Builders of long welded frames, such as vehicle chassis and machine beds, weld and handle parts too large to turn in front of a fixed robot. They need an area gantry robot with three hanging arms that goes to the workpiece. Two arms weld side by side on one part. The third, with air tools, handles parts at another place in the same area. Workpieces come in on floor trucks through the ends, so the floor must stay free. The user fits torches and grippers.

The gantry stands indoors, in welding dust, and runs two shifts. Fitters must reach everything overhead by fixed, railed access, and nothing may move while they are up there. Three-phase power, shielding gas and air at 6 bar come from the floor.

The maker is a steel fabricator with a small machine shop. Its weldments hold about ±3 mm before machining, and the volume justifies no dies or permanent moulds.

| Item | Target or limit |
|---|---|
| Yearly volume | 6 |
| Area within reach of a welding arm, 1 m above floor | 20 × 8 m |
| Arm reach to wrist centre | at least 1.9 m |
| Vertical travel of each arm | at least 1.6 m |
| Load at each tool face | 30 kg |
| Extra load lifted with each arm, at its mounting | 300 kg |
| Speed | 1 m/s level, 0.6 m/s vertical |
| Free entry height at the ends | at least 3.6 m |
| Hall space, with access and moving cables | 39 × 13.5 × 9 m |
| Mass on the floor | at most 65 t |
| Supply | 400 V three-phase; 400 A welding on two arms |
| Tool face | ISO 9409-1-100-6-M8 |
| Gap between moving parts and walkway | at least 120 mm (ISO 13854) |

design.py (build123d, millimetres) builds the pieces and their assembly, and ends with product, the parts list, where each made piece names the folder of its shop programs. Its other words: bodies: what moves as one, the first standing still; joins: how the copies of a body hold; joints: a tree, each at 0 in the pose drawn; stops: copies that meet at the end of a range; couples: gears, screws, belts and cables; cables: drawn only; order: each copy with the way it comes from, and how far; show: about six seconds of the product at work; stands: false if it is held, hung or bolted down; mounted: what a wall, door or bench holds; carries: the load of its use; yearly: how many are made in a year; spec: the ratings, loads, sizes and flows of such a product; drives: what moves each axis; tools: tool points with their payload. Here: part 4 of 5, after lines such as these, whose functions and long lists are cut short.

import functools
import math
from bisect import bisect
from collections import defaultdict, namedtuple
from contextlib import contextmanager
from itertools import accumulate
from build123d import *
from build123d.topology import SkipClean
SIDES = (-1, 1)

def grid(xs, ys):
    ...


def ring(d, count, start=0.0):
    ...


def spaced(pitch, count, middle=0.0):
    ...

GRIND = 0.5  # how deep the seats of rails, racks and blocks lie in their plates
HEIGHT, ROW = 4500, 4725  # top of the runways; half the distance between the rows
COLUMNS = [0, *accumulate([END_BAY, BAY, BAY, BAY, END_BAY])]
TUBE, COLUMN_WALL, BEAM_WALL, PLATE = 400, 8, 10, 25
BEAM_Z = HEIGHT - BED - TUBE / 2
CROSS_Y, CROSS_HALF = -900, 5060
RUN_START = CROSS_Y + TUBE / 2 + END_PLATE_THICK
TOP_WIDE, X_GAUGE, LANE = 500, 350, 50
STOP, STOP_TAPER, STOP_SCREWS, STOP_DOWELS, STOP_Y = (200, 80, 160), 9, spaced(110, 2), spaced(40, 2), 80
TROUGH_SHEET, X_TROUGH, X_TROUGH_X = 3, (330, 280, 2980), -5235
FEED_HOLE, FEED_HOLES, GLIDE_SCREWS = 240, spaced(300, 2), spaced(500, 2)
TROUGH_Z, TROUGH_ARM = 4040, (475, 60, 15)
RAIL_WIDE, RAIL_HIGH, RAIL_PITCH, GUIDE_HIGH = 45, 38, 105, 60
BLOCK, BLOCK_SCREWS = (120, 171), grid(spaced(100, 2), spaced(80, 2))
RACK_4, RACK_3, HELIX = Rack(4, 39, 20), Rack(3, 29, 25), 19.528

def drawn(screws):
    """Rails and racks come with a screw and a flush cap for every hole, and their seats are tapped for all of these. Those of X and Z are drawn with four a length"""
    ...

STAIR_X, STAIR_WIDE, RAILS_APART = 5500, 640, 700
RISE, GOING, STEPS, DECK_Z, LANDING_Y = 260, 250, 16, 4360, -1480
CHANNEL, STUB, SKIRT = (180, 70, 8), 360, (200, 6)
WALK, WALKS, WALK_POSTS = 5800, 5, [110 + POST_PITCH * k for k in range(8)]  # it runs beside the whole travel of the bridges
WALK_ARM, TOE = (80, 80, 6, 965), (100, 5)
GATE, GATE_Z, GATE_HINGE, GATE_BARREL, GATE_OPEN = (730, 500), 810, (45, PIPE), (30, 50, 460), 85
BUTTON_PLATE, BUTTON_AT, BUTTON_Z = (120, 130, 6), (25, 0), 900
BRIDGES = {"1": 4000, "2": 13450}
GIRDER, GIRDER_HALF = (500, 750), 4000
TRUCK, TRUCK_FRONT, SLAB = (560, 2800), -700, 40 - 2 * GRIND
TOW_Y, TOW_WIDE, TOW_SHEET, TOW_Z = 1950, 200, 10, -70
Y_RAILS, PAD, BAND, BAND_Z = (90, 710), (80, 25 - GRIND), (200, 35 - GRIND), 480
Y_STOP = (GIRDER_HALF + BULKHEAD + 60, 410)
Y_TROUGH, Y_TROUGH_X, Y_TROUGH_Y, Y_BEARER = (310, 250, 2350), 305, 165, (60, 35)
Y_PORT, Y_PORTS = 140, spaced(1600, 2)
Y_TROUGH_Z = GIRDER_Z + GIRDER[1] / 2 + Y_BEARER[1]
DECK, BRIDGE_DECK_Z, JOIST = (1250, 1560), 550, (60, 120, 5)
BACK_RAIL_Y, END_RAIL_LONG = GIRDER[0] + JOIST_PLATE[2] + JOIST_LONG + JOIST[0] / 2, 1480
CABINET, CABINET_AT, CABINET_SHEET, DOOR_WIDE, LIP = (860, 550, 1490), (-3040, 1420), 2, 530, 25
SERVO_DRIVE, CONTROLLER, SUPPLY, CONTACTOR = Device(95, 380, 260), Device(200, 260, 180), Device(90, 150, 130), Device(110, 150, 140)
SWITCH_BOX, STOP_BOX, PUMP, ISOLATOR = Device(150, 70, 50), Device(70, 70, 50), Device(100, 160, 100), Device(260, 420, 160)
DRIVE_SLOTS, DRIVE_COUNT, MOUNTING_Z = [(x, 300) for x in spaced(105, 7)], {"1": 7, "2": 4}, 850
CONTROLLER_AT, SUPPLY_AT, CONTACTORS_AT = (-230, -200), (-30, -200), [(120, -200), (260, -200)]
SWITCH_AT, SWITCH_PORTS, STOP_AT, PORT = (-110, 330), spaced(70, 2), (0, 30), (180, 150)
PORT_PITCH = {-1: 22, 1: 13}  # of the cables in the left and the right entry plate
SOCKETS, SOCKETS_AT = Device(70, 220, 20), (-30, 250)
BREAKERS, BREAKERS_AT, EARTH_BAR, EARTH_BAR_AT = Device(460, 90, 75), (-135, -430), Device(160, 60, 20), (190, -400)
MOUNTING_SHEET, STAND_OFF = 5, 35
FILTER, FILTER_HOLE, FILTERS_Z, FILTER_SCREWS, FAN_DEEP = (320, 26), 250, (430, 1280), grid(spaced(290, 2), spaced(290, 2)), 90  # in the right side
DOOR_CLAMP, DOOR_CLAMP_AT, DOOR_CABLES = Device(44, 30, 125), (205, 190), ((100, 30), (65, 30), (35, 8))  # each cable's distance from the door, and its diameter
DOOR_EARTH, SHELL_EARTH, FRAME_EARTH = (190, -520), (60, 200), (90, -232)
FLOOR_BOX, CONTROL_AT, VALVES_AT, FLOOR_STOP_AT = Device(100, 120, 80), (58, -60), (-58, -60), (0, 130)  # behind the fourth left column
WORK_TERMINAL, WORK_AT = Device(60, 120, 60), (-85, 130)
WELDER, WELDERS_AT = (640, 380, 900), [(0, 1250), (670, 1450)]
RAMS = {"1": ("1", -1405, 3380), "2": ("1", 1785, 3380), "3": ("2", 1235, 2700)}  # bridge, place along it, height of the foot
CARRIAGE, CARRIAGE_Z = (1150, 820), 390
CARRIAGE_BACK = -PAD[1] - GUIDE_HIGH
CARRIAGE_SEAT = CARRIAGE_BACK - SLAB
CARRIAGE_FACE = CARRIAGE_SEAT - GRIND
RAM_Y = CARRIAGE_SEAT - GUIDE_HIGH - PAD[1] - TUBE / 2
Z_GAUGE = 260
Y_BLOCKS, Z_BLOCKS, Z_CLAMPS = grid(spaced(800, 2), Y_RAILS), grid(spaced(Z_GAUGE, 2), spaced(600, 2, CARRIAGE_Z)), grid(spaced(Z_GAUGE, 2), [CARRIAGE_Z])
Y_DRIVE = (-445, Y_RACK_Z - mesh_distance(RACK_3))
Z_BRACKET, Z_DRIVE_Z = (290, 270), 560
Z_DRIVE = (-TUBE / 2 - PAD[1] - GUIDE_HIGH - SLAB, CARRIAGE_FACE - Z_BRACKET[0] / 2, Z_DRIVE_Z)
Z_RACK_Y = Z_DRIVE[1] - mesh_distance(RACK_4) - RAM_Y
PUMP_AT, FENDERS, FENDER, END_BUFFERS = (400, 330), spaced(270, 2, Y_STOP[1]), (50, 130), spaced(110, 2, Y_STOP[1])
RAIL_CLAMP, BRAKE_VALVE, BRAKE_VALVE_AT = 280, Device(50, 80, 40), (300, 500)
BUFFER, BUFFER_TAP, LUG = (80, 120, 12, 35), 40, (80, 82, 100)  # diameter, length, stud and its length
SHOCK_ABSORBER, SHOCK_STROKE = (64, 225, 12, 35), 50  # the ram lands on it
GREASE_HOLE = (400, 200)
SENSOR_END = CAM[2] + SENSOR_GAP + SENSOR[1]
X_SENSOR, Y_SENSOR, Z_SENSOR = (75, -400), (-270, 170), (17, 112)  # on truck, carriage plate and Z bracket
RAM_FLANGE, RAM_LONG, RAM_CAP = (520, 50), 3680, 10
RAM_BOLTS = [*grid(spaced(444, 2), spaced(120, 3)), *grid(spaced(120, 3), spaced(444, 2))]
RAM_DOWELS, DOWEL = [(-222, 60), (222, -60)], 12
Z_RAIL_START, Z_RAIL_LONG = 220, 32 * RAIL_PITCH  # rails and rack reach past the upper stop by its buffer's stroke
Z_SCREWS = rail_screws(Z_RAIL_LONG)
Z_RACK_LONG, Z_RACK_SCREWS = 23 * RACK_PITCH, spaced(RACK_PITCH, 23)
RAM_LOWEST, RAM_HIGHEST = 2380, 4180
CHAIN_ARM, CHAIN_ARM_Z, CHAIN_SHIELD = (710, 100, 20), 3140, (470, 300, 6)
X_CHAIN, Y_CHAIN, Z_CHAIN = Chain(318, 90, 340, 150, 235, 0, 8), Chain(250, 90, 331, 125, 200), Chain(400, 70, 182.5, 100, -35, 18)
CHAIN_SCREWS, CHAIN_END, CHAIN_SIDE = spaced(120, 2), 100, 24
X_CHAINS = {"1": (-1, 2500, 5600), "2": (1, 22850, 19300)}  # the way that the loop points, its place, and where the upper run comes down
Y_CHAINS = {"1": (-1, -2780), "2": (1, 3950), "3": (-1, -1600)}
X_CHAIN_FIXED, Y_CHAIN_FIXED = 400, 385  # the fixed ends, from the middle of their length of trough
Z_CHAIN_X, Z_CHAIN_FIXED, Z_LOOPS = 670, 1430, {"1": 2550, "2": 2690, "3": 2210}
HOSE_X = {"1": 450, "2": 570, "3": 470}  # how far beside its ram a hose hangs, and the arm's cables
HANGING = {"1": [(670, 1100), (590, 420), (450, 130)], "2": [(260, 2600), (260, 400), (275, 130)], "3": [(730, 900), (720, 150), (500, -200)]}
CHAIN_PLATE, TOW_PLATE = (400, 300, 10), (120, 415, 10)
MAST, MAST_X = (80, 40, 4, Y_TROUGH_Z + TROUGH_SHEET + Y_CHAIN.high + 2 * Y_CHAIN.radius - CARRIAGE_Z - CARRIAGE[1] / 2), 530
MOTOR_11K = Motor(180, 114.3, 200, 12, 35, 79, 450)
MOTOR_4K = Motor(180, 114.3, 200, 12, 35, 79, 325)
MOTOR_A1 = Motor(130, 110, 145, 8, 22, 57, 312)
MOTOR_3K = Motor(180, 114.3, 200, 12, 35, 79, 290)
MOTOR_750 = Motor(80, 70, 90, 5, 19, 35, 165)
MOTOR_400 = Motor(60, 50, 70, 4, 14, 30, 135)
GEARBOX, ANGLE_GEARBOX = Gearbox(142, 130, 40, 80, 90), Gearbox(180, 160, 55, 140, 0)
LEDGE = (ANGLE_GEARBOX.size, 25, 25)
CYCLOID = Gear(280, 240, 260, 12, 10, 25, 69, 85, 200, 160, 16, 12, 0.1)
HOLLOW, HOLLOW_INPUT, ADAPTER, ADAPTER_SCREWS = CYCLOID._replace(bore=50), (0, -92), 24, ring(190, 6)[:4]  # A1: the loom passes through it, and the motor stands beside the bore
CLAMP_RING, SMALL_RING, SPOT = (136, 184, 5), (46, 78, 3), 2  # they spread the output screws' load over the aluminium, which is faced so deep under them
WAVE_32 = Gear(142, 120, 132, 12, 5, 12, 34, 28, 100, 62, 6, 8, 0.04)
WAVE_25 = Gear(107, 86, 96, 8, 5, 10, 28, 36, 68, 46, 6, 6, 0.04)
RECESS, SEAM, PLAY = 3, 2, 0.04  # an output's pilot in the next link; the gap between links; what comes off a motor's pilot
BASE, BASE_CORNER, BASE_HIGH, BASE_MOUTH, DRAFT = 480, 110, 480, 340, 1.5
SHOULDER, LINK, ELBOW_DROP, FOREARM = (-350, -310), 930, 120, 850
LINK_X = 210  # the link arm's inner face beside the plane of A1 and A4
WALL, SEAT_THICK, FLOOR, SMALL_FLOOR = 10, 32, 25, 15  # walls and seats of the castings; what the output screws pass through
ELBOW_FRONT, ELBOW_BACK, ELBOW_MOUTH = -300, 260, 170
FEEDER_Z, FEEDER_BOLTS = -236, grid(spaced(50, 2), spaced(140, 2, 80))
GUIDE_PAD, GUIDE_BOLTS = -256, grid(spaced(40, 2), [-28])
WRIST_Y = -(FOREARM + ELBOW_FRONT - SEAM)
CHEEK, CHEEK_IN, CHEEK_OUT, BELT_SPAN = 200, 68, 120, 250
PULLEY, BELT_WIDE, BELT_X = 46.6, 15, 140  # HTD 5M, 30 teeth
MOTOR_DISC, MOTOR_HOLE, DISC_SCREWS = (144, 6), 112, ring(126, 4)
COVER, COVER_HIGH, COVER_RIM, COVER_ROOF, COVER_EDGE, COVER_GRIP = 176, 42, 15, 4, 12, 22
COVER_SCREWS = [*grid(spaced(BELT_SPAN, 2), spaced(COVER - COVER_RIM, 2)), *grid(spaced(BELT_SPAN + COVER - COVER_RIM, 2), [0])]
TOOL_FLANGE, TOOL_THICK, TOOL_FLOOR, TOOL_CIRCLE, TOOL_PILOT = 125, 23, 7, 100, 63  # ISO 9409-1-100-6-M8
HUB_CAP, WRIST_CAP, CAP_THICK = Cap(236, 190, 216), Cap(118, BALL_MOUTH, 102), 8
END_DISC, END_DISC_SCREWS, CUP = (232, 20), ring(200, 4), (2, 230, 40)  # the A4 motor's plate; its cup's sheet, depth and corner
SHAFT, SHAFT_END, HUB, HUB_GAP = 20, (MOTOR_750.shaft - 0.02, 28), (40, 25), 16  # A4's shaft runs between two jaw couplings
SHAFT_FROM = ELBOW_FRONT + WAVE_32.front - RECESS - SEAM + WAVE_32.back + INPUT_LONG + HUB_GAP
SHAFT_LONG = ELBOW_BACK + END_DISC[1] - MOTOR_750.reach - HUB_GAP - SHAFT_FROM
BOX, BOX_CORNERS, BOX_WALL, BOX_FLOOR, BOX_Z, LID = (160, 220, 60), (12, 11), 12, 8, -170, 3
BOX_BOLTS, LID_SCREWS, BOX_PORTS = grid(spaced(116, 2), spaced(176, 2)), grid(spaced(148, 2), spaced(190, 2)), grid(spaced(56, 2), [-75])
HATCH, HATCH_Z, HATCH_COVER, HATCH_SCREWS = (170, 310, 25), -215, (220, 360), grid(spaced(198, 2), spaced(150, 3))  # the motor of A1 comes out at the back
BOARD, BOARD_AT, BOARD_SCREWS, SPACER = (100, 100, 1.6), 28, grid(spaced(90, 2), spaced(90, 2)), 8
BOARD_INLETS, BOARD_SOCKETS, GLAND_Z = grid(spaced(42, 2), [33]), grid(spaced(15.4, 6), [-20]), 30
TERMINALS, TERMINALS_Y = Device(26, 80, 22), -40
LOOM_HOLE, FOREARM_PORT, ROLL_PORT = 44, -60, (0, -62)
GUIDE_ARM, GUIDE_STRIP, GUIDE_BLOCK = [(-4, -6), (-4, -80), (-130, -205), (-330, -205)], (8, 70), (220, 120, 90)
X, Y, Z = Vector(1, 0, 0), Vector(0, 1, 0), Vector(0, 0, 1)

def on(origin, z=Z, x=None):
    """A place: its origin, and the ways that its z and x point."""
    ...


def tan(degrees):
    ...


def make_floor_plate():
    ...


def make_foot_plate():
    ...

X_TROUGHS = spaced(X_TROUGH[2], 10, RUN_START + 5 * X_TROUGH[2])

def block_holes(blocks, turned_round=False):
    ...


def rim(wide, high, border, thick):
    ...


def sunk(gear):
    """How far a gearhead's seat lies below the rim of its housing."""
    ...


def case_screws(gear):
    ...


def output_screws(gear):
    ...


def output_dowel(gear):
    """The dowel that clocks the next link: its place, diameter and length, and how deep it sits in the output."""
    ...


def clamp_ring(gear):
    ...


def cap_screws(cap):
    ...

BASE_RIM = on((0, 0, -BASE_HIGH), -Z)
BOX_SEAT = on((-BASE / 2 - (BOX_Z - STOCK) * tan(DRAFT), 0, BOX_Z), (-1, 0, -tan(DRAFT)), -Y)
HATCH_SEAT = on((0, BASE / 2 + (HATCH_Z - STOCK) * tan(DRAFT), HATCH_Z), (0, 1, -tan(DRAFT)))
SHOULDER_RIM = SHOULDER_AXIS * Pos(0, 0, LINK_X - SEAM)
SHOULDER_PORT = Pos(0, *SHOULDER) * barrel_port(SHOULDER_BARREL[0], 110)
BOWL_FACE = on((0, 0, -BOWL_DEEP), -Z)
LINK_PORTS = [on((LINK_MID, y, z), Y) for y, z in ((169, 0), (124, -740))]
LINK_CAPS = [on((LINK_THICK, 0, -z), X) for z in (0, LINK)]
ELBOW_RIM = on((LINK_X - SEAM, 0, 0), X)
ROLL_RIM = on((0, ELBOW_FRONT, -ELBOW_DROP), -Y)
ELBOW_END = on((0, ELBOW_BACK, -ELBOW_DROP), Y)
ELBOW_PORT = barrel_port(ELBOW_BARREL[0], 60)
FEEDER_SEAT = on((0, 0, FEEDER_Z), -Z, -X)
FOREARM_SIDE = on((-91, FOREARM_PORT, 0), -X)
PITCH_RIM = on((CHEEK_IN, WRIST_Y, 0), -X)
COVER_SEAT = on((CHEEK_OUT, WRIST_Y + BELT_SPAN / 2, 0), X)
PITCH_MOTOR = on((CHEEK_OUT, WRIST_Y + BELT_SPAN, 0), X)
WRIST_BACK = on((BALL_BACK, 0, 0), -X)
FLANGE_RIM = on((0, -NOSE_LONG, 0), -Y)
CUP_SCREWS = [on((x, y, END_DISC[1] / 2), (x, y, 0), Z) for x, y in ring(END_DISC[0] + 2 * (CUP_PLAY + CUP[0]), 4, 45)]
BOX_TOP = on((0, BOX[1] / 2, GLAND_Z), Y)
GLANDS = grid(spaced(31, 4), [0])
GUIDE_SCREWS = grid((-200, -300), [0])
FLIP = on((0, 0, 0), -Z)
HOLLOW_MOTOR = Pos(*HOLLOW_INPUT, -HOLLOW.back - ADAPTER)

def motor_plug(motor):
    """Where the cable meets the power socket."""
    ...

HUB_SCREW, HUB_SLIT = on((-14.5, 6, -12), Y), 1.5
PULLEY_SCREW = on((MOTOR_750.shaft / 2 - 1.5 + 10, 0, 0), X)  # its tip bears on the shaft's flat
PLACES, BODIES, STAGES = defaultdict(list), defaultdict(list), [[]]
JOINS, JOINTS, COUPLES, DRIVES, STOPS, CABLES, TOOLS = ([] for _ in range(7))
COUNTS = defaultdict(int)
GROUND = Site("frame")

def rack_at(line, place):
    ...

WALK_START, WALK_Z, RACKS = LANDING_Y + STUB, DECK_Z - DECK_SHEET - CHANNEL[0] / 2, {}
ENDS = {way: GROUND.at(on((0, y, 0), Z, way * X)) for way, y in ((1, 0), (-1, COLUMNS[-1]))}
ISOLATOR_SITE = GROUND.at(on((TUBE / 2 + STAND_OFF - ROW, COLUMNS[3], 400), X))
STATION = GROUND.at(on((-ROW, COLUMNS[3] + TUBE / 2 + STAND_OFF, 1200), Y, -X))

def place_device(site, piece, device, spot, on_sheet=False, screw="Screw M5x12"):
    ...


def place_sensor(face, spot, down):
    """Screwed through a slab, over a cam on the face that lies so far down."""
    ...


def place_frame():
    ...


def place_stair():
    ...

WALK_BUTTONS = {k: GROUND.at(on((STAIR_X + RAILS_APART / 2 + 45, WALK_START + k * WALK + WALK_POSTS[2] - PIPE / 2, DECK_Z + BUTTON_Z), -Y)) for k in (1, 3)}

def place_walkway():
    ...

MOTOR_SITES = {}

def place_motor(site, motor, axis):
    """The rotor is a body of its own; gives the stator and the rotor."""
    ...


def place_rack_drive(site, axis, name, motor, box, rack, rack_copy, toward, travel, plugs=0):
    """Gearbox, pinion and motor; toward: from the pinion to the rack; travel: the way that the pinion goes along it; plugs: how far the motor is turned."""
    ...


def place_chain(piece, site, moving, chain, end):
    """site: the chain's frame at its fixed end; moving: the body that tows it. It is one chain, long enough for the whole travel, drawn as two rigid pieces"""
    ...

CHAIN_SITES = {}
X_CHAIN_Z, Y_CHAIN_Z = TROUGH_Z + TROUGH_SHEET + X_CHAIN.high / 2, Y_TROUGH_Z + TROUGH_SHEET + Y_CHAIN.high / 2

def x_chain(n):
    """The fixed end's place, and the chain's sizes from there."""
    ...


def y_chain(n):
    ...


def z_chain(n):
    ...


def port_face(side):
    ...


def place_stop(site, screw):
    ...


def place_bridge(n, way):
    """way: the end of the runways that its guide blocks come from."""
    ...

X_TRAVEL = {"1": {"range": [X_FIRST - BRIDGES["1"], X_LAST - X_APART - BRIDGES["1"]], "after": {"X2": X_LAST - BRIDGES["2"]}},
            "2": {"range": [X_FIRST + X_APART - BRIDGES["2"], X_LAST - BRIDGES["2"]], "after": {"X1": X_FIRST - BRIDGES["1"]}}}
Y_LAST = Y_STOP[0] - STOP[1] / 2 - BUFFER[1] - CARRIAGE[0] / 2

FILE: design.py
Y_APART = CARRIAGE[0] + 2 * (FENDER[1] + BUFFER[1])
Y_TRAVEL = {"1": {"range": [-Y_LAST - RAMS["1"][1], Y_LAST - Y_APART - RAMS["1"][1]], "after": {"Y2": Y_LAST - RAMS["2"][1]}},
            "2": {"range": [Y_APART - Y_LAST - RAMS["2"][1], Y_LAST - RAMS["2"][1]], "after": {"Y1": -Y_LAST - RAMS["1"][1]}},
            "3": {"range": [-Y_LAST - RAMS["3"][1], Y_LAST - RAMS["3"][1]]}}
NEIGHBOUR = {"1": 1, "2": -1, "3": 0}


def place_carriage(n, bridge):
    number, x, foot = RAMS[n]
    site = bridge.at(Pos(x, 0), f"carriage {n}")
    ram = site.at(Pos(0, RAM_Y, foot - HEIGHT), f"ram {n}")
    face = site.at(on((0, CARRIAGE_FACE, 0), -Y))
    bridge.at(Pos(x, CARRIAGE_BACK, CARRIAGE_Z)).joint(f"Y{n}", "slide", site.body, X, **Y_TRAVEL[n])
    site.at(Pos(0, CARRIAGE_SEAT - GUIDE_HIGH, CARRIAGE_Z)).joint(f"Z{n}", "slide", ram.body, range=[RAM_LOWEST - foot, RAM_HIGHEST - foot])
    for u in sorted({u for u, z in Y_BLOCKS}):
        site.put("Guide block", [on((u, -PAD[1], z), -Y, Z) for z in Y_RAILS], X, GIRDER_HALF + BLOCK[1] - x - u)
    buffers = {}
    with site.group("carriage", -Y, 400):
        slab = face.put("Carriage plate", Pos(0, 0, -SLAB - GRIND))
        drive = site.at(on(Z_DRIVE, X))
        bracket = drive.put("Z bracket", way=-X, weld=[slab])
        drive.put("Gearbox ledge", Pos(0, -(ANGLE_GEARBOX.size + LEDGE[1]) / 2, -LEDGE[2] - GRIND), -Z, weld=[bracket])
        lug = site.at(Pos(0, CARRIAGE_FACE - LUG[1] / 2, CARRIAGE_Z))
        lug.put("Stop lug", Pos(0, 0, -LUG[2] / 2), -Y, weld=[slab])
        edge = CARRIAGE_Z + CARRIAGE[1] / 2
        mast = site.put("Mast", Pos(MAST_X, CARRIAGE_FACE + MAST[1] / 2, edge), weld=[slab])
        site.put("Tow plate", Pos(MAST_X, CARRIAGE_FACE + TOW_PLATE[1] / 2, edge + MAST[3]), weld=[mast])
        face.put("Red chain plate" if n == "2" else "Chain plate", Pos(Z_CHAIN_X, Z_CHAIN_FIXED - 50), weld=[mast])
        pads = [lug.put(piece, on((0, 0, s * LUG[2] / 2), s * Z), s * Z, 40) for s, piece in zip(SIDES, ("Buffer", "Shock absorber"))]
        for s in SIDES:
            side = site.at(on((s * CARRIAGE[0] / 2, CARRIAGE_SEAT + SLAB / 2, 0), s * X, Z))
            if s == NEIGHBOUR[n]:
                side.screws("Stud M12x50", grid(FENDERS, [0]), 25)
                side.put("Fender rod", [Pos(z, 0) for z in FENDERS], travel=40)
            buffers[s] = side.put("Buffer", [Pos(z, 0, FENDER[1]) for z in FENDERS] if s == NEIGHBOUR[n] else [Pos(z, 0) for z in END_BUFFERS], travel=40)[0]
        place_device(face, "Brake valve", BRAKE_VALVE, BRAKE_VALVE_AT)
        place_device(face, "Grease pump", PUMP, PUMP_AT)
        place_sensor(face, Y_SENSOR, -CARRIAGE_FACE)
        place_sensor(drive.at(FLIP), (Z_SENSOR[0], -Z_SENSOR[1]), -Z_DRIVE[0] - TUBE / 2)
        with site.group("ram", -Y):
            flange = ram.put("Ram flange")
            tube = ram.put("Ram tube", Pos(0, 0, RAM_FLANGE[1]), weld=[flange])
            ram.put("Ram cap", Pos(0, 0, RAM_FLANGE[1] + RAM_LONG), weld=[tube])
            middle = Z_RAIL_START + Z_RAIL_LONG / 2
            back, side = ram.at(on((0, TUBE / 2, middle), Y)), ram.at(on((-TUBE / 2, Z_RACK_Y, middle + (Z_RAIL_LONG - Z_RACK_LONG) / 2), -X))
            for s, end, pad, size in zip(SIDES, (RAM_HIGHEST, RAM_LOWEST), pads, (BUFFER, SHOCK_ABSORBER)):
                z = HEIGHT + CARRIAGE_Z - end + s * (LUG[2] + size[1])
                STOPS.append({"joint": f"Z{n}", "at": end - foot, "between": [ram.put("Stop lug", Pos(0, (TUBE + LUG[1]) / 2, z - LUG[2] / 2), Y, weld=[tube]), pad]})
            back.put("Ram pad", [Pos(u, 0) for u in spaced(Z_GAUGE, 2)], weld=[tube])
            side.put("Ram rack pad", weld=[tube])
            site.at(on((-TUBE / 2, Z_DRIVE[1] + Z_SENSOR[0], Z_DRIVE_Z + Z_SENSOR[1]), -X), ram.body).put("Switch cam", weld=[tube])
            front = ram.at(on((TUBE / 2 + CHAIN_ARM[0], Z_CHAIN_Y - 2 * Z_CHAIN.radius - Z_CHAIN.high / 2 - RAM_Y, CHAIN_ARM_Z), -Y))
            arm = front.put("Chain arm", Pos(-CHAIN_ARM[0] / 2, 0), X, weld=[tube])
            if n == "2":
                front.put("Chain shield", Pos(-CHAIN_SHIELD[0] / 2, (CHAIN_ARM[1] + CHAIN_SHIELD[1]) / 2, CHAIN_ARM[2] - CHAIN_SHIELD[2]), weld=[arm])
            JOINS.extend([pin, flange, "press"] for pin in ram.put("Dowel 12x40", [Pos(x, y, -20) for x, y in RAM_DOWELS], -Z, 30))  # m6 in H7
            back.put("Z rail", [Pos(u, 0, PAD[1]) for u in spaced(Z_GAUGE, 2)])
            back.screws("Screw M12x40", grid(spaced(Z_GAUGE, 2), drawn(Z_SCREWS)), PAD[1] + RAIL_HIGH - 17)
            side.put("Z rack", Pos(0, 0, PAD[1]))
            side.screws("Screw M8x45", grid([0], drawn(Z_RACK_SCREWS)), PAD[1] + RACK_4.size - 9)
            for u, z in sorted(Z_BLOCKS + Z_CLAMPS, key=lambda spot: spot[1]):
                site.put("Rail clamp" if (u, z) in Z_CLAMPS else "Guide block", on((u, CARRIAGE_SEAT - GUIDE_HIGH, z), Y), Z, 2700)
        site.at(on((0, CARRIAGE_BACK + GRIND, 0), Y)).screws("Screw M12x60", [(u, -z) for u, z in block_holes(Z_BLOCKS + Z_CLAMPS)])
    face.put("Screw M12x60", [Pos(u, z) for u, z in block_holes(Y_BLOCKS, True)], travel=700)
    seat = site.at(on((Y_DRIVE[0], CARRIAGE_SEAT, Y_DRIVE[1]), Y))
    by = place_rack_drive(seat, f"Y{n}", f"Y{n}", MOTOR_3K, GEARBOX, RACK_3, rack_at(number, x + Y_DRIVE[0]), Z, X, plugs=90)
    DRIVES.append({"joint": f"Y{n}", "by": by, "rated": 2700, "peak": 6800, "speed": 1000, "brake": True})
    by = place_rack_drive(drive, f"Z{n}", f"Z{n}", MOTOR_11K, ANGLE_GEARBOX, RACK_4, f"Z rack-{n}", -Y, -Z)
    DRIVES.append({"joint": f"Z{n}", "by": by, "rated": 15000, "peak": 27000, "speed": 600, "brake": True})
    fixed, (chain, _, end) = y_chain(n)
    way = Y_CHAINS[n][0]
    place_chain(f"Y chain {n}", bridge.at(on((fixed, Y_TROUGH_Y, Y_CHAIN_Z), -way * Y, way * X)), site.body, chain, end)
    fixed, (chain, _, end) = z_chain(n)
    place_chain(f"Z chain {n}", site.at(on((Z_CHAIN_X, Z_CHAIN_Y, fixed), X, Z)), ram.body, chain, end)
    return site, ram, buffers


Z_CHAIN_Y = CARRIAGE_FACE - CHAIN_PLATE[2] - Z_CHAIN.foot - Z_CHAIN.high / 2
GEARS = {HOLLOW: ("Hollow reducer", 185, "Screw M10x45", "Screw M12x50"), CYCLOID: ("Cycloidal reducer", 185, "Screw M10x45", "Screw M12x50"),
         WAVE_32: ("Wave reducer 32", -100, "Screw M5x20", "Screw M8x30"), WAVE_25: ("Wave reducer 25", -100, "Screw M5x20", "Screw M6x20")}
# Arm axes: range, rated and peak torque, speed
ARM_AXES = {1: ([-170, 170], 2200, 5500, 80), 2: ([-120, 60], 2260, 5600, 80), 3: ([-60, 150], 1700, 4250, 80),
            4: ([-180, 180], 137, 333, 180), 5: ([-120, 120], 137, 333, 180), 6: ([-360, 360], 67, 157, 180)}


class Gearhead:
    """One arm joint's reducer in its housing, at the rim of its seat."""

    def __init__(self, rim, gear, n, k, parent, child, driver="rotor"):
        self.gear, self.k, self.axis, self.seat = gear, k, f"arm {n} A{k}", rim.at(Pos(0, 0, -sunk(gear)))
        kind, ratio = GEARS[gear][:2]
        rim.at(body=parent.body).joint(self.axis, "hinge", child.body, range=ARM_AXES[k][0])
        self.output = self.seat.at(body=child.body if rim.body == parent.body else parent.body)
        self.input = self.seat.at(HOLLOW_MOTOR if gear.bore else Pos(0, 0, -gear.back), f"{self.axis} {driver}").copy(f"{kind} input")
        output = self.output.copy(f"{kind} output")
        self.seat.step([*(self.seat.copy(f"{kind} {part}") for part in ("case", "bearing", "seal")), output, self.input], travel=200)
        spot, d, long, deep = output_dowel(gear)
        JOINS.append([self.output.put(f"Dowel {d}x{long}", Pos(*spot, gear.front - deep), travel=30), output, "press"])  # m6 in H7
        COUPLES.append({"follows": f"{self.axis} {driver}", "drive": self.axis, "ratio": ratio if rim.body == parent.body else -ratio, "between": [self.input, output], "unit": True})

    def fasten(self):
        self.seat.screws(GEARS[self.gear][2], case_screws(self.gear), self.gear.thick)

    def drive(self, motor, site=None):
        by = place_motor(site or self.seat.at(HOLLOW_MOTOR if self.gear.bore else Pos(0, 0, -self.gear.back)), motor, self.axis)
        DRIVES.append({"joint": self.axis, "by": by, **dict(zip(("rated", "peak", "speed"), ARM_AXES[self.k][1:])), "brake": True})
        if not site:
            JOINS.append([self.input, by[1], "press"])  # the hub is clamped on the shaft's key or flat by a screw of its own
        return by[1]

    def couple(self, floor):
        if self.gear != WAVE_25:
            self.output.put("Small clamp ring" if self.gear == WAVE_32 else "Clamp ring", Pos(0, 0, self.gear.front + floor - SPOT), travel=420)
            floor += clamp_ring(self.gear)[2] - SPOT
        self.output.screws(GEARS[self.gear][3], output_screws(self.gear), self.gear.front + floor)


def place_cap(site, cap=HUB_CAP):
    site.put("Hub cap" if cap == HUB_CAP else "Wrist cap", travel=40)
    site.screws("Screw M5x16", cap_screws(cap), CAP_THICK)


def place_casting(site, piece, way, *ports):
    """With the bushes that guard and grip the loom at its ports."""
    casting = site.put(piece, way=way)
    JOINS.extend([site.at(spot).put("Loom bush", travel=30), casting, "press"] for spot in ports)
    return casting


def place_hub(site, shaft):
    JOINS.append([site.put("Coupling hub", travel=40), shaft, "clamp"])
    site.at(HUB_SCREW).screws("Screw M6x16", [(0, 0)])


def place_arm(n, ram):
    carousel = ram.at(Pos(0, 0, -BASE_HIGH - SEAM), f"carousel {n}")
    link = carousel.at(Pos(LINK_X, *SHOULDER), f"link arm {n}")
    elbow = link.at(Pos(-LINK_X, 0, -LINK), f"elbow {n}")
    forearm = elbow.at(Pos(0, ELBOW_FRONT - SEAM, -ELBOW_DROP), f"forearm {n}")
    wrist = forearm.at(Pos(0, WRIST_Y), f"wrist {n}")
    flange = wrist.at(FLANGE_RIM * Pos(0, 0, SEAM), f"flange {n}")
    with ram.group("arm base", -Z):
        place_casting(ram, "Arm base", Z, *(BOX_SEAT * on((x, y, -WALL - 3), -Z) for x, y in BOX_PORTS))
        a1 = Gearhead(ram.at(BASE_RIM), HOLLOW, n, 1, ram, carousel)
        a1.fasten()
        a1.seat.put("Motor adapter", way=-Z, travel=400)
        a1.seat.at(FLIP).screws("Screw M10x45", [(x, -y) for x, y in ADAPTER_SCREWS], HOLLOW.back + ADAPTER)
        a1.drive(MOTOR_A1)
        ram.at(HATCH_SEAT).put("Hatch cover")
        ram.at(HATCH_SEAT).screws("Screw M5x12", HATCH_SCREWS, LID)
        box = ram.at(BOX_SEAT)
        box.put("Junction box")
        box.screws("Screw M6x20", BOX_BOLTS, BOX_FLOOR)
        box.at(BOX_TOP).put("Cable gland", [Pos(x, y) for x, y in GLANDS], travel=15)
        board = box.at(Pos(0, BOARD_AT, BOX_FLOOR))
        board.put("Board spacer", [Pos(x, y) for x, y in BOARD_SCREWS], travel=80)
        board.put("Brake board", Pos(0, 0, SPACER), travel=80)
        board.screws("Screw M3x16", BOARD_SCREWS, SPACER + BOARD[2])
        place_device(box.at(on((0, TERMINALS_Y, BOX_FLOOR), Z, Y)), "Terminal strip", TERMINALS, (0, 0), screw="Screw M5x10")
        box.put("Junction lid", Pos(0, 0, BOX[2]))
        box.screws("Screw M5x12", LID_SCREWS, BOX[2] + LID)
    ram.put("Screw M16x75", [Pos(x, y, RAM_FLANGE[1]) for x, y in RAM_BOLTS], travel=140)  # two go in under the ends of the rails

    place_casting(carousel, "Carousel", -Z, SHOULDER_PORT)
    a1.couple(FLOOR)
    place_cap(carousel.at(BOWL_FACE))
    guide = carousel.at(Pos(GUIDE_PAD, 0))
    guide.put("Guide arm", on((0, 0, 0), -Y), -X)
    guide.at(on((0, 0, 0), -X, -Y)).screws("Screw M8x25", GUIDE_BOLTS, 8)
    guide.put("Hose guide", Pos(sum(x for x, y in GUIDE_SCREWS) / 2, 0, GUIDE_ARM[-1][1] + 4), -X)
    guide.at(on((0, 0, GUIDE_ARM[-1][1]), -Z)).screws("Screw M8x25", GUIDE_SCREWS, 4)
    a2 = Gearhead(carousel.at(SHOULDER_RIM), CYCLOID, n, 2, carousel, link)
    a2.fasten()
    a2.drive(MOTOR_4K)
    place_casting(link, "Link arm", X, *LINK_PORTS)
    a2.couple(FLOOR)

    with elbow.group("elbow", -X):
        place_casting(elbow, "Elbow housing", Z, ELBOW_PORT)
        a3 = Gearhead(elbow.at(ELBOW_RIM), CYCLOID, n, 3, link, elbow)
        a3.fasten()
        a3.drive(MOTOR_3K)
        end, line = elbow.at(ELBOW_END), elbow.at(on((0, SHAFT_FROM, -ELBOW_DROP), Y), f"arm {n} A4 rotor")
        with elbow.at(ROLL_RIM).group("roll gear", travel=SHAFT_LONG + 200):
            a4 = Gearhead(elbow.at(ROLL_RIM), WAVE_32, n, 4, elbow, forearm)
            place_hub(line.at(Pos(0, 0, -HUB_GAP)), a4.input)
            line.put("Coupling spider", Pos(0, 0, -HUB_GAP), travel=40)
            with line.group("roll shaft", travel=40):
                shaft = line.put("Roll shaft")
                for spot in (FLIP, Pos(0, 0, SHAFT_LONG)):
                    place_hub(line.at(spot), shaft)
            line.put("Coupling spider", Pos(0, 0, SHAFT_LONG), travel=40)
        a4.fasten()
        with end.group("roll drive", travel=80):  # its hub plugs into the spider
            rotor = a4.drive(MOTOR_750, end.at(Pos(0, 0, END_DISC[1]) * FLIP))
            screws = STAGES[-1].pop()  # hub and plate go on before the motor's screws
            place_hub(line.at(Pos(0, 0, SHAFT_LONG + HUB_GAP) * FLIP), rotor)
            end.put("Roll motor plate", way=-Z, travel=80)
            STAGES[-1].append(screws)
        end.screws("Screw M6x30", END_DISC_SCREWS, END_DISC[1])
        cup = end.put("Motor cup")
        for spot in CUP_SCREWS:
            end.at(spot).screws("Screw M5x12", [(0, 0)])
        JOINS.append([end.put("Cup plug", Pos(0, 0, CUP[1]), travel=20), cup, "snap"])
    a3.couple(FLOOR)
    for spot in LINK_CAPS:
        place_cap(link.at(spot))
    if RAMS[n][0] == "1":
        elbow.at(FEEDER_SEAT).put("Wire feeder")
        elbow.at(FEEDER_SEAT).put("Screw M8x20", [Pos(x, y, 8) for x, y in FEEDER_BOLTS], travel=260)

    place_casting(forearm, "Forearm", -Y, FOREARM_SIDE)
    a4.couple(SMALL_FLOOR)
    a5 = Gearhead(forearm.at(PITCH_RIM), WAVE_32, n, 5, forearm, wrist, "pulley")
    a5.fasten()
    a5.seat.joint(f"{a5.axis} pulley", "hinge", f"{a5.axis} pulley")
    seat = forearm.at(PITCH_MOTOR)
    with seat.group("pitch drive", travel=200):
        seat.put("Pitch motor plate")
        rotor = a5.drive(MOTOR_750, seat)
    seat.screws("Screw M5x16", DISC_SCREWS, MOTOR_DISC[1])
    hubs = [forearm.at(on((BELT_X, y, 0), X), f"{a5.axis} {part}") for y, part in ((WRIST_Y + BELT_SPAN, "rotor"), (WRIST_Y, "pulley"))]
    pulleys = [hub.put("Pulley", travel=40) for hub in hubs]
    for hub in hubs:
        hub.at(PULLEY_SCREW).put("Set screw M5x10", travel=60)
    cover = forearm.at(COVER_SEAT)
    belt = cover.copy("Belt", Pos(0, 0, BELT_X - CHEEK_OUT))
    STAGES[-1].append({"put": [belt], "in_place": "wound"})  # it goes on with the pulleys, and the motor's plate is then slid to tension it
    COUPLES.append({"follows": f"{a5.axis} rotor", "drive": f"{a5.axis} pulley", "between": pulleys, "belt": belt})
    cover.put("Belt cover", travel=60)
    cover.screws("Screw M5x30", COVER_SCREWS, COVER_GRIP)

    wrist.put("Wrist body", way=-X)
    a5.couple(SMALL_FLOOR)
    with wrist.at(FLANGE_RIM).group("flange drive", travel=220):
        a6 = Gearhead(wrist.at(FLANGE_RIM), WAVE_25, n, 6, wrist, flange)
        a6.drive(MOTOR_400)
    a6.fasten()
    place_cap(wrist.at(WRIST_BACK), WRIST_CAP)
    wrist.at(WRIST_BACK).put("Cable gland", Pos(0, 0, CAP_THICK + 5), travel=15)
    TOOLS.append({"on": flange.put("Tool flange", travel=30), "at": flange.point(0, 0, TOOL_THICK), "payload_kg": 30})
    a6.couple(TOOL_FLOOR)
    return carousel, link, elbow, forearm, wrist

def place_all():
    place_frame()
    wire_floor()
    place_stair()
    place_walkway()
    bridges = {n: place_bridge(n, way) for n, way in zip(BRIDGES, SIDES)}
    for (n, (site, buffers)), way in zip(bridges.items(), SIDES):
        stops = ENDS[-way].at(Pos(0, RUN_START + STOP_Y, HEIGHT + GRIND))
        spots = [-way * (s * ROW + x) for s in SIDES for x in spaced(X_GAUGE, 2)]
        block = [place_stop(stops.at(Pos(x, 0)), "Screw M16x180") for x in spots][-1]
        STOPS.append({"joint": f"X{n}", "at": X_TRAVEL[n]["range"][way > 0], "between": [buffers[way], block]})
        STOPS.append({"joint": f"X{n}", "at": X_TRAVEL[n]["range"][way < 0], "between": [bridges["1"][1][1], bridges["2"][1][-1]]})
    carriages = {n: place_carriage(n, bridges[RAMS[n][0]][0]) for n in RAMS}
    blocks = {}
    for n, (site, buffers) in bridges.items():
        for s in SIDES:
            blocks[n, s] = place_stop(site.at(on((s * Y_STOP[0], 0, Y_STOP[1]), -Y, Z)), "Screw M16x200")
        wire_bridge(n, site)
    for n, (site, ram, buffers) in carriages.items():
        for s, end in zip(SIDES, Y_TRAVEL[n]["range"]):
            other = carriages[str(int(n) + s)][2][-s] if s == NEIGHBOUR[n] else blocks[RAMS[n][0], s]
            STOPS.append({"joint": f"Y{n}", "at": end, "between": [buffers[s], other]})
        bridge, links = bridges[RAMS[n][0]][0], place_arm(n, ram)
        wire_ram(n, bridge, site, ram)
        pipe_grease(site)
        wire_arm(n, ram, *links)
        hose_arm(n, bridge, site, ram, *links)


# ---------------------------------------------------------------- Cables and hoses; a way is a list of corners, each on its body

Strand = namedtuple("Strand", "d finish head tail leaves", defaults=[None])  # its ways before and after the loom, and the corner where it leaves
RUBBER, BLUE, GREY, EARTH = "black rubber", "#3558a8 plastic", "#c9ccd6 plastic", "#8fb82a plastic"
SWEEP = 150  # a bend begins so far before its corner, where there is room


def cable(d, finish, way):
    runs = [b - a for (_, a), (_, b) in zip(way, way[1:])]
    room = [run.length * (0.9 if k in (0, len(runs) - 1) else 0.5) for k, run in enumerate(runs)]
    through = [(*way[0], runs[0])]
    for k, (body, corner) in enumerate(way[1:-1]):
        for side, run in zip(SIDES, runs[k:]):
            point = corner + run.normalized() * (side * min(*room[k:k + 2], SWEEP))
            if (point - through[-1][1]).length > 1:
                through.append((body, point, run))
    through.append((*way[-1], runs[-1]))
    CABLES.append({"d": d, "finish": finish, "through": [[body, [round(v, 1) for v in point], [round(v, 3) for v in run.normalized()]] for body, point, run in through]})


def lane(trunk, offset):
    """A way beside the trunk, mitred at each corner."""
    ways = [(b - a).normalized() for (_, a), (_, b) in zip(trunk, trunk[1:])]
    aside, out = (on((0, 0, 0), ways[0]) * Pos(*offset)).position, []
    for (body, corner), a, b in zip(trunk, [ways[0], *ways], [*ways, ways[-1]]):
        aside -= a * (aside.dot(a + b) / a.dot(a + b))
        out.append((body, corner + aside))
    return out


def loom(trunk, pitch, strands):
    """Cables bundled round a trunk, the first in the middle."""
    for k, strand in enumerate(strands):
        offset = ring(1.24 * pitch * math.sqrt(k + 0.3), 1, 137.5 * k)[0]
        cable(strand.d, strand.finish, strand.head + lane(trunk, offset)[:strand.leaves] + strand.tail)


def through_chain(piece, sizes, side):
    (fixed, towed), (chain, loop, *run, end) = CHAIN_SITES[piece], sizes
    r, flat = chain.radius, chain.radius * tan(22.5)
    turn = [(loop + flat, 0), (loop + r, r - flat), (loop + r, r + flat), (loop + flat, 2 * r), *run]
    return fixed.spots((-CHAIN_END, 0, side)) + towed.spots(*((x, y, side) for x, y in (*turn, (end[0] + CHAIN_END, end[1]))))


def to_socket(axis, side):
    """The last corner and the end of a motor's power cable (side -1) or its cable for brake and encoder (side 1)."""
    site, motor = MOTOR_SITES[axis]
    x, y, z = motor_plug(motor)
    return site.spots((side * x, y + 0.42 * motor.frame, z), (side * x, y, z))


def terminal(cabinet, device, spot, row):
    """From a row of a device's terminal strip out into the cabinet."""
    x, y, z = spot[0], CABINET[1] - CABINET_SHEET - STAND_OFF - device.deep - 12, MOUNTING_Z + spot[1] + row * device.high / 24
    return cabinet.spots((x, y, z), (x, y - 110, z))


def from_drive(cabinet, slot, row):
    return terminal(cabinet, SERVO_DRIVE, DRIVE_SLOTS[slot], row) + cabinet.spots((DRIVE_SLOTS[slot][0] + 4 * row, 140, MOUNTING_Z))


def from_controller(cabinet):
    COUNTS[cabinet.body] += 1
    return terminal(cabinet, CONTROLLER, (CONTROLLER_AT[0] + 20 * (COUNTS[cabinet.body] % 3 - 1), CONTROLLER_AT[1]), 9 - COUNTS[cabinet.body] // 3 * 1.5)


def motor_pair(cabinet, slot, channel, axis, tail, leaves=None):
    return [Strand(d, RUBBER, from_drive(cabinet, slot, 4 * channel + s), tail(s) + to_socket(axis, s), leaves) for s, d in zip(SIDES, (14, 8))]


def from_breaker(cabinet, k, row=7):
    return terminal(cabinet, BREAKERS, (spaced(15, 10, BREAKERS_AT[0])[k], BREAKERS_AT[1]), row)


PORT_CABLES = defaultdict(list)


def port(cabinet, side, d):
    """From the cabinet's inside out through the next hole of the entry plate in one of its sides."""
    taken = PORT_CABLES[cabinet.body, side]
    spot = ring(2 * PORT_PITCH[side] * math.sqrt(len(taken) + 0.5), 1, 137.5 * len(taken))[0]
    taken.append((spot, d))
    way = cabinet.at(port_face(side)).spots((*spot, -250), (*spot, 160))
    return [(cabinet.body, way[0][1] + (0, -75, 330)), *way]


def leaving(cabinet, side, strands):
    return [strand._replace(head=strand.head + port(cabinet, side, strand.d)) for strand in strands]


def from_floor(k, d):
    """From the isolator, the control box, the valves or the work terminal to a coil of spare length on the floor, and up."""
    (x, y), r, z = COILS[k % len(COILS)], 230 + 14 * k, d / 2 + 22 * (k // len(COILS))
    if k in STATION_OUTLETS:
        (u, out), low = STATION_OUTLETS[k], 14 * k - 1000
        start = STATION.spots((u, CONTROL_AT[1] - FLOOR_BOX.high / 2, out), (u, low, out), (-520 - 14 * k, low, out))
    elif k in WORK_STUDS:
        u, v = WORK_AT[0] - WORK_TERMINAL.wide / 2, WORK_STUDS[k]
        start = STATION.spots((u, v, 30), (u - v, v, 30), (u - v, 14 * k - 1000, 30), (-520 - 14 * k, 14 * k - 1000, 30))
    else:
        start = ISOLATOR_SITE.spots(*((18 * k - 110, -ISOLATOR.high / 2 - down, out) for down, out in ((0, 50 + 30 * (k % 3)), (100, 50 + 30 * (k % 3)), (100, 320 + 14 * k))))
    turns = [(x + u, y + v, z + d * j / 8) for j, (u, v) in enumerate(2 * ring(2 * r, 8)[::-1])]
    return start + GROUND.spots((520 + 14 * k - ROW, COLUMNS[3] - 900 - 40 * k, z), *turns[:-2], ((x + 2 * X_TROUGH_X) / 3 + 6 * k - 40, (y + 2 * X_TROUGHS[5]) / 3, 520))


def along_runway(n, d):
    """Up through the trough's grommet, below the glide bars' top, in the next lane of the X chain, and over the toe board on to the bridge's deck."""
    (fixed, towed), way = CHAIN_SITES[f"X chain {n}"], X_CHAINS[n][0]
    COUNTS[f"X chain {n}"] += d + 4
    side, turn = COUNTS[f"X chain {n}"] - d / 2 - 100, FEED_HOLES[1] - 25 - X_CHAIN_FIXED
    bridge, x, y = GROUND.at(Pos(0, BRIDGES[n], HEIGHT), towed.body), X_TROUGH_X + side, TOW_Y - way * 300
    rise = fixed.spots((turn, -2600, way * side), (turn, 0, way * side))
    over = bridge.spots((x, y, TOW_Z - X_CHAIN.high / 2), (x, y, 220), (x, 1785 - side, OVER_TOE), (-4750, 1785 - side, OVER_TOE), (-4450, 1785 - side, DECK_LANE))
    return rise + through_chain(f"X chain {n}", x_chain(n)[1], way * side)[1:] + over


def along_bridge(n, bridge, carriage, side):
    """In at the hole in the trough's back, through the Y chain, and down behind the carriage."""
    (fixed, sizes), way = y_chain(n), Y_CHAINS[n][0]
    x, z, out = fixed - way * (Y_PORTS[1] - Y_CHAIN_FIXED - side), Y_TROUGH_Z + Y_TROUGH[1] / 2, MAST_X - 50 - way * (340 + side)
    down = carriage.spots((out, Y_TROUGH_Y + side, Y_CHAIN_Z + 2 * Y_CHAIN.radius), (out, -42, 1240))
    return bridge.spots((x, 560, z), (x, Y_TROUGH_Y + side, z)) + through_chain(f"Y chain {n}", sizes, -way * side) + down


def along_ram(n, carriage, last, side):
    """From behind the carriage round into the Z chain, and over its loop."""
    dip = carriage.spots((Z_CHAIN_X + side, Z_CHAIN_Y - 60, 900), (Z_CHAIN_X + side, Z_CHAIN_Y, 1200))
    return [(last[0], last[1] - Z * 340)] + dip + through_chain(f"Z chain {n}", z_chain(n)[1], side)[1:]


COILS = [(-5480, 15720), (-5020, 15680), (-4760, 15400), (-5050, 14750)]
STATION_OUTLETS = {**dict(zip((1, 2, 3, 5, 6, 7), grid(spaced(26, 3, CONTROL_AT[0]), (30, 55)))),  # field bus, stop circuit and gate switches
                   **dict(zip((9, 12, 11, 13), grid(spaced(48, 2, VALVES_AT[0]), (22, 56)))),  # gas, and air for the rear arm
                   **dict(zip((14, 15, 16), grid(spaced(42, 3, VALVES_AT[0]), [22])))}  # air for the rail clamps
WORK_STUDS = dict(zip((8, 10), spaced(60, 2, WORK_AT[1])))
DECK_LANE, PAST_DOOR = BRIDGE_DECK_Z + 34, [(-3900, 1280), (-3400, 760), (-2400, 760)]
OVER_TOE = BRIDGE_DECK_Z + TOE[0] + 40
OVER_LOOP = X_CHAIN_Z + 2 * X_CHAIN.radius + X_CHAIN.high / 2 + 60 - HEIGHT  # the left X motor's leads hang clear of the X chain's loop


def wire_cabinet(cabinet, n):
    """Gives the mains cable's way to the main switch."""
    wide, deep, high = CABINET
    door = cabinet.at(Pos((wide - DOOR_WIDE) / 2, -LIP, 6 + high / 2), f"door {n}")

    def from_door(x, z, out):
        """Along the door to its hinges, and down in a loop that twists as it opens."""
        return (door.spots((x, 0, z), (x, out, z), (DOOR_CLAMP_AT[0], out, z), (DOOR_CLAMP_AT[0], out, DOOR_CLAMP_AT[1] - 40))
                + cabinet.spots(((wide - DOOR_WIDE) / 2 + DOOR_CLAMP_AT[0], out - LIP, 330), (230, out - LIP, 330), (170, 70, 600)))

    feed, load = (from_door(SWITCH_AT[0] + u, SWITCH_AT[1], out) for u, (out, d) in zip(SWITCH_PORTS, DOOR_CABLES))
    panel = [cabinet.spots(*((x - (DOOR_WIDE + 4) / 2, y, 6 + high / 2 + z) for y in (-LIP, 85))) for x, z in (STOP_AT, SOCKETS_AT)]
    fan = cabinet.spots(*((wide / 2 - FAN_DEEP - x, deep / 2, FILTERS_Z[0]) for x in (0, 60)))
    first, second = ({row: terminal(cabinet, CONTACTOR, spot, row) for row in (7, 2, -2, -7)} for spot in CONTACTORS_AT)
    supply = {row: terminal(cabinet, SUPPLY, SUPPLY_AT, row) for row in (6, -2, -6)}
    breakers = {row: [from_breaker(cabinet, k, row) for k in range(8)] for row in (7, -5)}
    earths = [terminal(cabinet, EARTH_BAR, (x, EARTH_BAR_AT[1]), 0) for x in spaced(12, 4, EARTH_BAR_AT[0])]
    links = [(30, load, first[7]), (30, first[-7], second[-7]), (30, second[7], breakers[-5][6]), (10, first[2], breakers[-5][0]), (10, breakers[7][7], supply[6]),
             (10, supply[-6], from_controller(cabinet)), (6, supply[-2], fan), *((6, from_controller(cabinet), end) for end in (*panel, first[-2], second[-2]))]
    bus = from_controller(cabinet)
    for spot, breaker in zip(DRIVE_SLOTS[:DRIVE_COUNT[n]], breakers[7]):  # the field bus, with 24 V and torque-off, goes from drive to drive
        links += [(14, breaker + cabinet.spots((spot[0], 130, 700)), terminal(cabinet, SERVO_DRIVE, spot, -9)), (8, bus, terminal(cabinet, SERVO_DRIVE, spot, 7))]
        bus = terminal(cabinet, SERVO_DRIVE, spot, 9)
    for d, start, end in links:
        cable(d, RUBBER, start + end[::-1])
    bonds = (from_door(SWITCH_AT[0] + SWITCH_PORTS[0], SWITCH_AT[1] - 12, DOOR_CABLES[2][0]), breakers[-5][3],
             door.spots(*((DOOR_EARTH[0], y, DOOR_EARTH[1]) for y in (20, 70))) + cabinet.spots((330, 70, 40), (260, 150, 40), (280, 150, 300)),
             cabinet.spots(*((wide / 2 - x, *SHELL_EARTH) for x in (20, 130))))
    for start, end in zip(earths, bonds):
        cable(8, EARTH, start + end[::-1])
    return feed[::-1]


def wire_floor():
    """The frame's earth, the stop button at the floor, and, through the front cross beam, the stair gate's switch and the walkway's stop buttons."""
    x, y = FRAME_EARTH
    cable(12, EARTH, ISOLATOR_SITE.spots((x + 20, -ISOLATOR.high / 2, 120), (x + 20, y - 40, 120), (x, y, 50), (x, y, 8)))
    cable(8, GREY, STATION.spots((22, FLOOR_STOP_AT[1] - STOP_BOX.high / 2, 30), (22, CONTROL_AT[1] + FLOOR_BOX.high / 2, 30)))
    x, low, inside = X_TROUGH_X + 115, TROUGH_Z - TROUGH_ARM[1] - 18, BEAM_Z - TUBE / 2 + 30
    heads = [STATION.spots((CONTROL_AT[0] + FLOOR_BOX.wide / 2, CONTROL_AT[1] + v, 40)) for v in spaced(16, 2)]
    _, y, z = STATION.point(*CONTROL_AT, 40)
    trunk = GROUND.spots((x, y, z), (x, y, low), (x, CROSS_Y, low), (x, CROSS_Y, inside), (CROSS_HALF - 100, CROSS_Y, inside))
    x, y, z = STAIR_X - RAILS_APART / 2 + GATE_HINGE[0], WALK_START + WALK_POSTS[0] + GATE_HINGE[1], DECK_Z + GATE_Z - 120
    gate = GROUND.spots((CROSS_HALF + 25, CROSS_Y, inside), (CROSS_HALF + 25, y, z), (x - GATE_BARREL[1] / 2, y, z))

    def from_button(k, way):
        """Down into the walkway's outer channel."""
        _, y, z = spot = WALK_BUTTONS[k].point(BUTTON_AT[0], -STOP_BOX.high / 2, 32 - 10 * way)
        x, flange = STAIR_X + STAIR_WIDE / 2, WALK_Z - CHANNEL[0] / 2 + CHANNEL[2] + 6
        return GROUND.spots(spot, (spot[0], y, WALK_Z), (x + 35, y + 300 * way, flange))

    near, far = WALK_BUTTONS
    rise = from_button(near, -1)[::-1]
    under = GROUND.spots((STAIR_X + 430, CROSS_Y, inside), (STAIR_X + 430, CROSS_Y, WALK_Z), (rise[0][1].X, CROSS_Y + 300, rise[0][1].Z))
    loom(trunk, 6, [Strand(8, GREY, heads[0], gate), Strand(8, GREY, heads[1], under + rise)])
    cable(8, GREY, from_button(near, 1) + from_button(far, -1)[::-1])


def wire_welders(n, site, cabinet):
    """Each source has its work lead and gas hose from the floor, and its mains and field bus from the cabinet."""
    from_below, fed = [], []
    for k, (x, y) in enumerate(WELDERS_AT):
        work, bus, mains, gas = (site.spots((x - 600, y + v, BRIDGE_DECK_Z + 100), (x - WELDER[0] / 2, y + v, BRIDGE_DECK_Z + 100)) for v in spaced(36, 4, 110))
        from_below += [Strand(d, finish, from_floor(j, d) + along_runway(n, d), end) for j, (d, finish, end) in enumerate(((20, RUBBER, work), (14, BLUE, gas)), 8 + 2 * k)]
        fed += [Strand(18, RUBBER, from_breaker(cabinet, 8 + k), mains), Strand(8, GREY, from_controller(cabinet), bus)]
    loom(site.spots(*((x, y, DECK_LANE + 20) for x, y in PAST_DOOR), (-2000, 780, DECK_LANE + 90), (-1700, 1100, DECK_LANE + 90), (-1100, 1500, DECK_LANE + 20)), 16, from_below)
    loom(site.spots((-2100, 1740, DECK_LANE + 40), (-1100, 1620, DECK_LANE + 10)), 14, leaving(cabinet, 1, fed))


def wire_bridge(n, site):
    cabinet = site.at(Pos(*CABINET_AT, BRIDGE_DECK_Z))
    ends = [(30, RUBBER, wire_cabinet(cabinet, n)), *((d, finish, from_controller(cabinet)[::-1]) for d, finish in ((12, BLUE), (12, GREY), (10, GREY)))]
    for k, (d, finish, end) in enumerate(ends, 4 * (n == "2")):
        cable(d, finish, from_floor(k, d) + along_runway(n, d) + port(cabinet, -1, d)[::-1] + end)
    if n == "1":
        wire_welders(n, site, cabinet)
    over = Y_TROUGH_Z - Y_BEARER[1] / 2
    ways = {-1: site.spots((-3900, 1580, DECK_LANE + 70), (-4300, 1100, DECK_LANE + 70), (-4700, 735, OVER_TOE), (-5200, 735, OVER_TOE), (-5240, 350, OVER_LOOP), (-5220, -80, 560), (-5080, -180, 790)),
            1: site.spots((-2100, 1850, DECK_LANE), (3000, 1850, DECK_LANE), (3600, 800, DECK_LANE), (3600, 660, over), (3600, 420, over), (4650, 420, over), (4650, -160, over), (4950, -200, over))}
    for s, hand in zip(SIDES, ("left", "right")):
        switch = site.spots(*((s * (ROW + X_SENSOR[0]), X_SENSOR[1], z) for z in (400, SENSOR_END)))
        loom(ways[s], 8, leaving(cabinet, s, [*motor_pair(cabinet, 0, s, f"X{n} {hand}", lambda side: []), Strand(5, RUBBER, from_controller(cabinet), switch)]))


def wire_ram(n, bridge, carriage, ram):
    cabinet, slot = bridge.at(Pos(*CABINET_AT, BRIDGE_DECK_Z)), 4 if n == "2" else 1
    rest, shift = along_bridge(n, bridge, carriage, -34), 33 if n == "2" else -33
    x = rest[0][1].X
    trunk = bridge.spots((-2220 + shift, 1660, DECK_LANE + 90), (-2150 + shift, 1400, DECK_LANE), (-2150 + shift, 900 + shift, DECK_LANE), (x, 900 + shift, DECK_LANE)) + rest
    leaves, edge, y = len(trunk) + 1, CARRIAGE_Z + CARRIAGE[1] / 2 + 45, Z_CHAIN_Y - 2 * Z_CHAIN.radius - RAM_Y
    trunk += along_ram(n, carriage, trunk[-1], 0) + ram.spots((Z_CHAIN_X, y, CHAIN_ARM_Z - 220), *((u, y, z) for u, z in HANGING[n]), (275, 275, 110), (-210, 275, 110), (-275, 130, 110))

    def down_to(u, v, z):
        return carriage.spots((u, -42, edge), (u, v, edge), (u, v, z))

    def to_valve(u):
        return down_to(BRAKE_VALVE_AT[0] + u, CARRIAGE_FACE - 28, BRAKE_VALVE_AT[1] + BRAKE_VALVE.high / 2)

    strands = [*motor_pair(cabinet, slot, 1, f"Z{n}", lambda s: carriage.spots((-330, -42 + 9 * s, edge), (-330, -100 + 27 * s, 1300)), leaves),
               *motor_pair(cabinet, slot, -1, f"Y{n}", lambda s: carriage.spots((-400 + 9 * s, -42, edge), (-400 + 9 * s, -450, edge), (-640 + 9 * s, -560, 620)), leaves)]
    box = ram.at(BOX_SEAT)
    for (u, _), drive, power in zip(GLANDS, (slot + 1, slot + 1, slot + 2, slot + 2), (True, False, False, True)):  # from each drive: motor cores; brake and encoder pairs
        d, (inlet, v) = 13 if power else 12, BOARD_INLETS[u > 0]
        end = [(u / 2, 30, 46), (u / 4, TERMINALS_Y + TERMINALS.wide / 6, 36)] if power else [(inlet, BOARD_AT + v, BOX_FLOOR + SPACER + BOARD[2] + d / 2)]
        strands.insert(2, Strand(d, RUBBER, from_drive(cabinet, drive, 0 if power else 4), box.spots((u, 280, GLAND_Z), (u, 96, GLAND_Z), (u, 82, GLAND_Z), *end)))
    sensor = Vector(-TUBE / 2 - SENSOR_END, Z_DRIVE[1] + Z_SENSOR[0], Z_DRIVE_Z + Z_SENSOR[1])
    small = [down_to(PUMP_AT[0], CARRIAGE_FACE - PUMP.deep / 2, PUMP_AT[1] + PUMP.high / 2),
             down_to(Y_SENSOR[0], -SENSOR_END - 35, Y_SENSOR[1]) + carriage.spots((Y_SENSOR[0], -SENSOR_END, Y_SENSOR[1])), down_to(*(sensor - X * 35)) + carriage.spots(sensor),
             to_valve(-14)]
    behind = bridge.spots(*((CABINET_AT[0] + u, BACK_RAIL_Y - 40, DECK_LANE + 12 * int(n)) for u in spaced(CABINET[0] + 400, 2)))
    air = Strand(10, BLUE, from_floor(13 + int(n), 10) + along_runway(RAMS[n][0], 10) + behind, to_valve(14), leaves)
    loom(trunk, 10, [air, *leaving(cabinet, 1, strands + [Strand(5, RUBBER, from_controller(cabinet), end, leaves) for end in small])])
    (left, z), (right, _), y = *Z_CLAMPS, CARRIAGE_FACE - 35
    cable(8, BLUE, to_valve(0)[::-1] + down_to(-245, y, z) + carriage.spots((left - 43, y, z)))
    cable(8, BLUE, carriage.spots((BRAKE_VALVE_AT[0] - BRAKE_VALVE.wide / 2, y + 8, BRAKE_VALVE_AT[1]), (235, y + 8, BRAKE_VALVE_AT[1]), (235, y, z), (right + 43, y, z)))


def pipe_grease(carriage):
    """From the pump to the end of each block of the carriage; the racks and the trucks' blocks are greased by hand."""
    (u, v), front, back = GREASE_HOLE, CARRIAGE_FACE - 12, CARRIAGE_BACK + 11
    for k, (x, z) in enumerate(Y_BLOCKS + Z_BLOCKS):
        s, t, (du, dv) = math.copysign(1, x), math.copysign(1, z - CARRIAGE_Z), ring(13, 8)[k]
        out = CARRIAGE_FACE - 50 + dv
        way = [(u + du, out, PUMP_AT[1] - PUMP.high / 2), (u + du, out, v + dv)]
        passage = [(u + du, y, v + dv) for y in (CARRIAGE_BACK - 12, back)]
        if (x, z) in Y_BLOCKS:
            way += [*passage, (s * 240, back, v + dv), (s * 240, back, z), (x - s * BLOCK[1] / 2, back, z)]
        else:
            end = z - t * BLOCK[1] / 2
            way += [*passage, *((du - u, y, v + dv) for y in (back, CARRIAGE_BACK - 12, out))] * (s < 0)
            way += [(s * 225, front, v + 15), *[(s * 215, front, end - 40)] * (t > 0), (x, front, end - t * 40), (x, front, end)]
        cable(4, RUBBER, carriage.spots(*way))


def wire_arm(n, ram, carousel, link, elbow, forearm, wrist):
    """The loom twists on the axes of A1 and A5, and passes A2, A3 and A4 in loops that are long enough for their ranges."""
    def through(site, port, *heights):
        return site.at(port).spots(*((0, 0, z) for z in heights))

    box = ram.at(BOX_SEAT)
    shoulder = through(box, Pos(*BOX_PORTS[1]), 42, 0, -30, -100) + ram.spots((0, 0, -245)) + carousel.spots((0, 0, -110), (0, -150, -120), (20, -222, -270))
    cowl = (shoulder + through(carousel, SHOULDER_PORT, -47, 230) + through(link, LINK_PORTS[0], 230, -20, -130) + through(link, LINK_PORTS[1], -130, -20, 320)
            + through(elbow, ELBOW_PORT, 320, -6, -38) + elbow.spots((-50, 110, 64)))
    trunk = (cowl + elbow.spots((-70, 93, 93), (-70, 0, 132), (-70, -100, 100), (-70, -128, -10), (-365, -122, -10))
             + through(forearm, FOREARM_SIDE, 275, 0, -70) + forearm.spots((-58, -215, 0)))
    tails = {2: (len(shoulder), lambda s: carousel.spots((-60, -226, -300 + 6 * s), (-230, -226, -300 + 6 * s), (-230 + 6 * s, -226, -130))),
             3: (len(cowl), lambda s: elbow.spots((-190 + 6 * s, 116, 64), (-190 + 6 * s, 116, 180))),
             4: (len(cowl), lambda s: elbow.spots((-55 + 4 * s, 134, 40), (-50 + 4 * s, 134, -55), *((4 * s, y, -ROLL_PORT[1] - ELBOW_DROP) for y in (200, 330)))),
             5: (None, lambda s: forearm.spots((-30 + 4 * s, -255, 72))),
             6: (None, lambda s: forearm.spots(*((x, y, 3 * s) for x, y in ((-62, -340), (-15, -375), (-15, -432), (-170, -432))))
                 + wrist.spots((-170, 3 * s, 0), (-46, 3 * s, 0), (-42, 15 + 3 * s, 56)))}

    def from_box(k, s):
        """From axis k's power terminals, or from its socket on the board."""
        x, y = BOARD_SOCKETS[k - 1]
        return box.spots(*([(9 * k - 36, TERMINALS_Y - TERMINALS.wide / 6, 40)] if s < 0 else [(x, BOARD_AT + y, BOX_FLOOR + SPACER + BOARD[2]), (x, BOARD_AT + y, 55), (x / 2 + y / 5, TERMINALS_Y - 8, 53)]))

    loom(trunk, 8, [Strand(9 if k < 4 and s < 0 else 6, RUBBER, from_box(k, s), tail(s) + to_socket(f"arm {n} A{k}", s), leaves)
                    for k, (leaves, tail) in reversed(tails.items()) for s in SIDES])
    for s, d in zip(SIDES, (9, 6)):
        inward = through(box, Pos(BOX_PORTS[0][0] + 6 * s, BOX_PORTS[0][1]), 44 + 8 * s, -70) + ram.spots((-110, -60 + 6 * s, -110))
        cable(d, RUBBER, from_box(1, s) + inward + to_socket(f"arm {n} A1", s))


def hose_arm(n, bridge, carriage, ram, carousel, link, elbow, *_):
    """The front arms have a welding hose to the wire feeder; the rear arm has two air hoses, parked in its guide and shut off at the floor."""
    y = Z_CHAIN_Y - 2 * Z_CHAIN.radius - RAM_Y
    for k, shift in enumerate([0] if RAMS[n][0] == "1" else spaced(34, 2)):
        way = along_bridge(n, bridge, carriage, 32 + shift)
        way += along_ram(n, carriage, way[-1], shift - 125) + ram.spots((Z_CHAIN_X - 125 + shift, y, CHAIN_ARM_Z - 220), (HOSE_X[n] + 2 * shift, y, 1100), (380 + 2 * shift, y, -520))
        start = way[0][1]
        if RAMS[n][0] == "1":
            source = bridge.spots((start.X, WELDERS_AT[int(n) - 1][1] - WELDER[1] / 2, start.Z - HEIGHT))
            turn = carousel.spots((340, 130, -60), (60, 320, -70), (-215, 200, -85), (-235, -250, -80), (60, -350, -60))
            down = link.spots((190, -90, 240), (215, -110, -100), (215, -110, -780), (300, -110, -1160))
            cable(42, RUBBER, source + way[1:] + turn + down + elbow.spots((400, 80, FEEDER_Z - 30), (100, 80, FEEDER_Z - 30)))
        else:
            deck = bridge.spots(*((x, y - shift, DECK_LANE + 70 * (x > -2000)) for x, y in (*PAST_DOOR, (-1700, 760), (-1000, 1200), (start.X, 1200))))
            x, z = GUIDE_PAD + GUIDE_SCREWS[k][0], GUIDE_ARM[-1][1] + 12 + GUIDE_BLOCK[2] / 2
            sag = carousel.spots((380, 150, -150), (150, 330, -520 - 120 * k), (-200, 380, -620 - 220 * k), (x, 380, -380 - 160 * k), (x, 260, z), (x, -GUIDE_BLOCK[1] / 2, z))
            cable(32, RUBBER, from_floor(12 + k, 32) + along_runway(RAMS[n][0], 32) + deck + way + sag)


place_all()


def copies(name, piece):
    return [place * piece for place in PLACES[name]]


if __name__ == "__main__":
    assembly = Compound(children=[
        *copies("Floor plate", make_floor_plate()),  # Floor plate
        *copies("Foot plate", make_foot_plate()),  # Foot plate
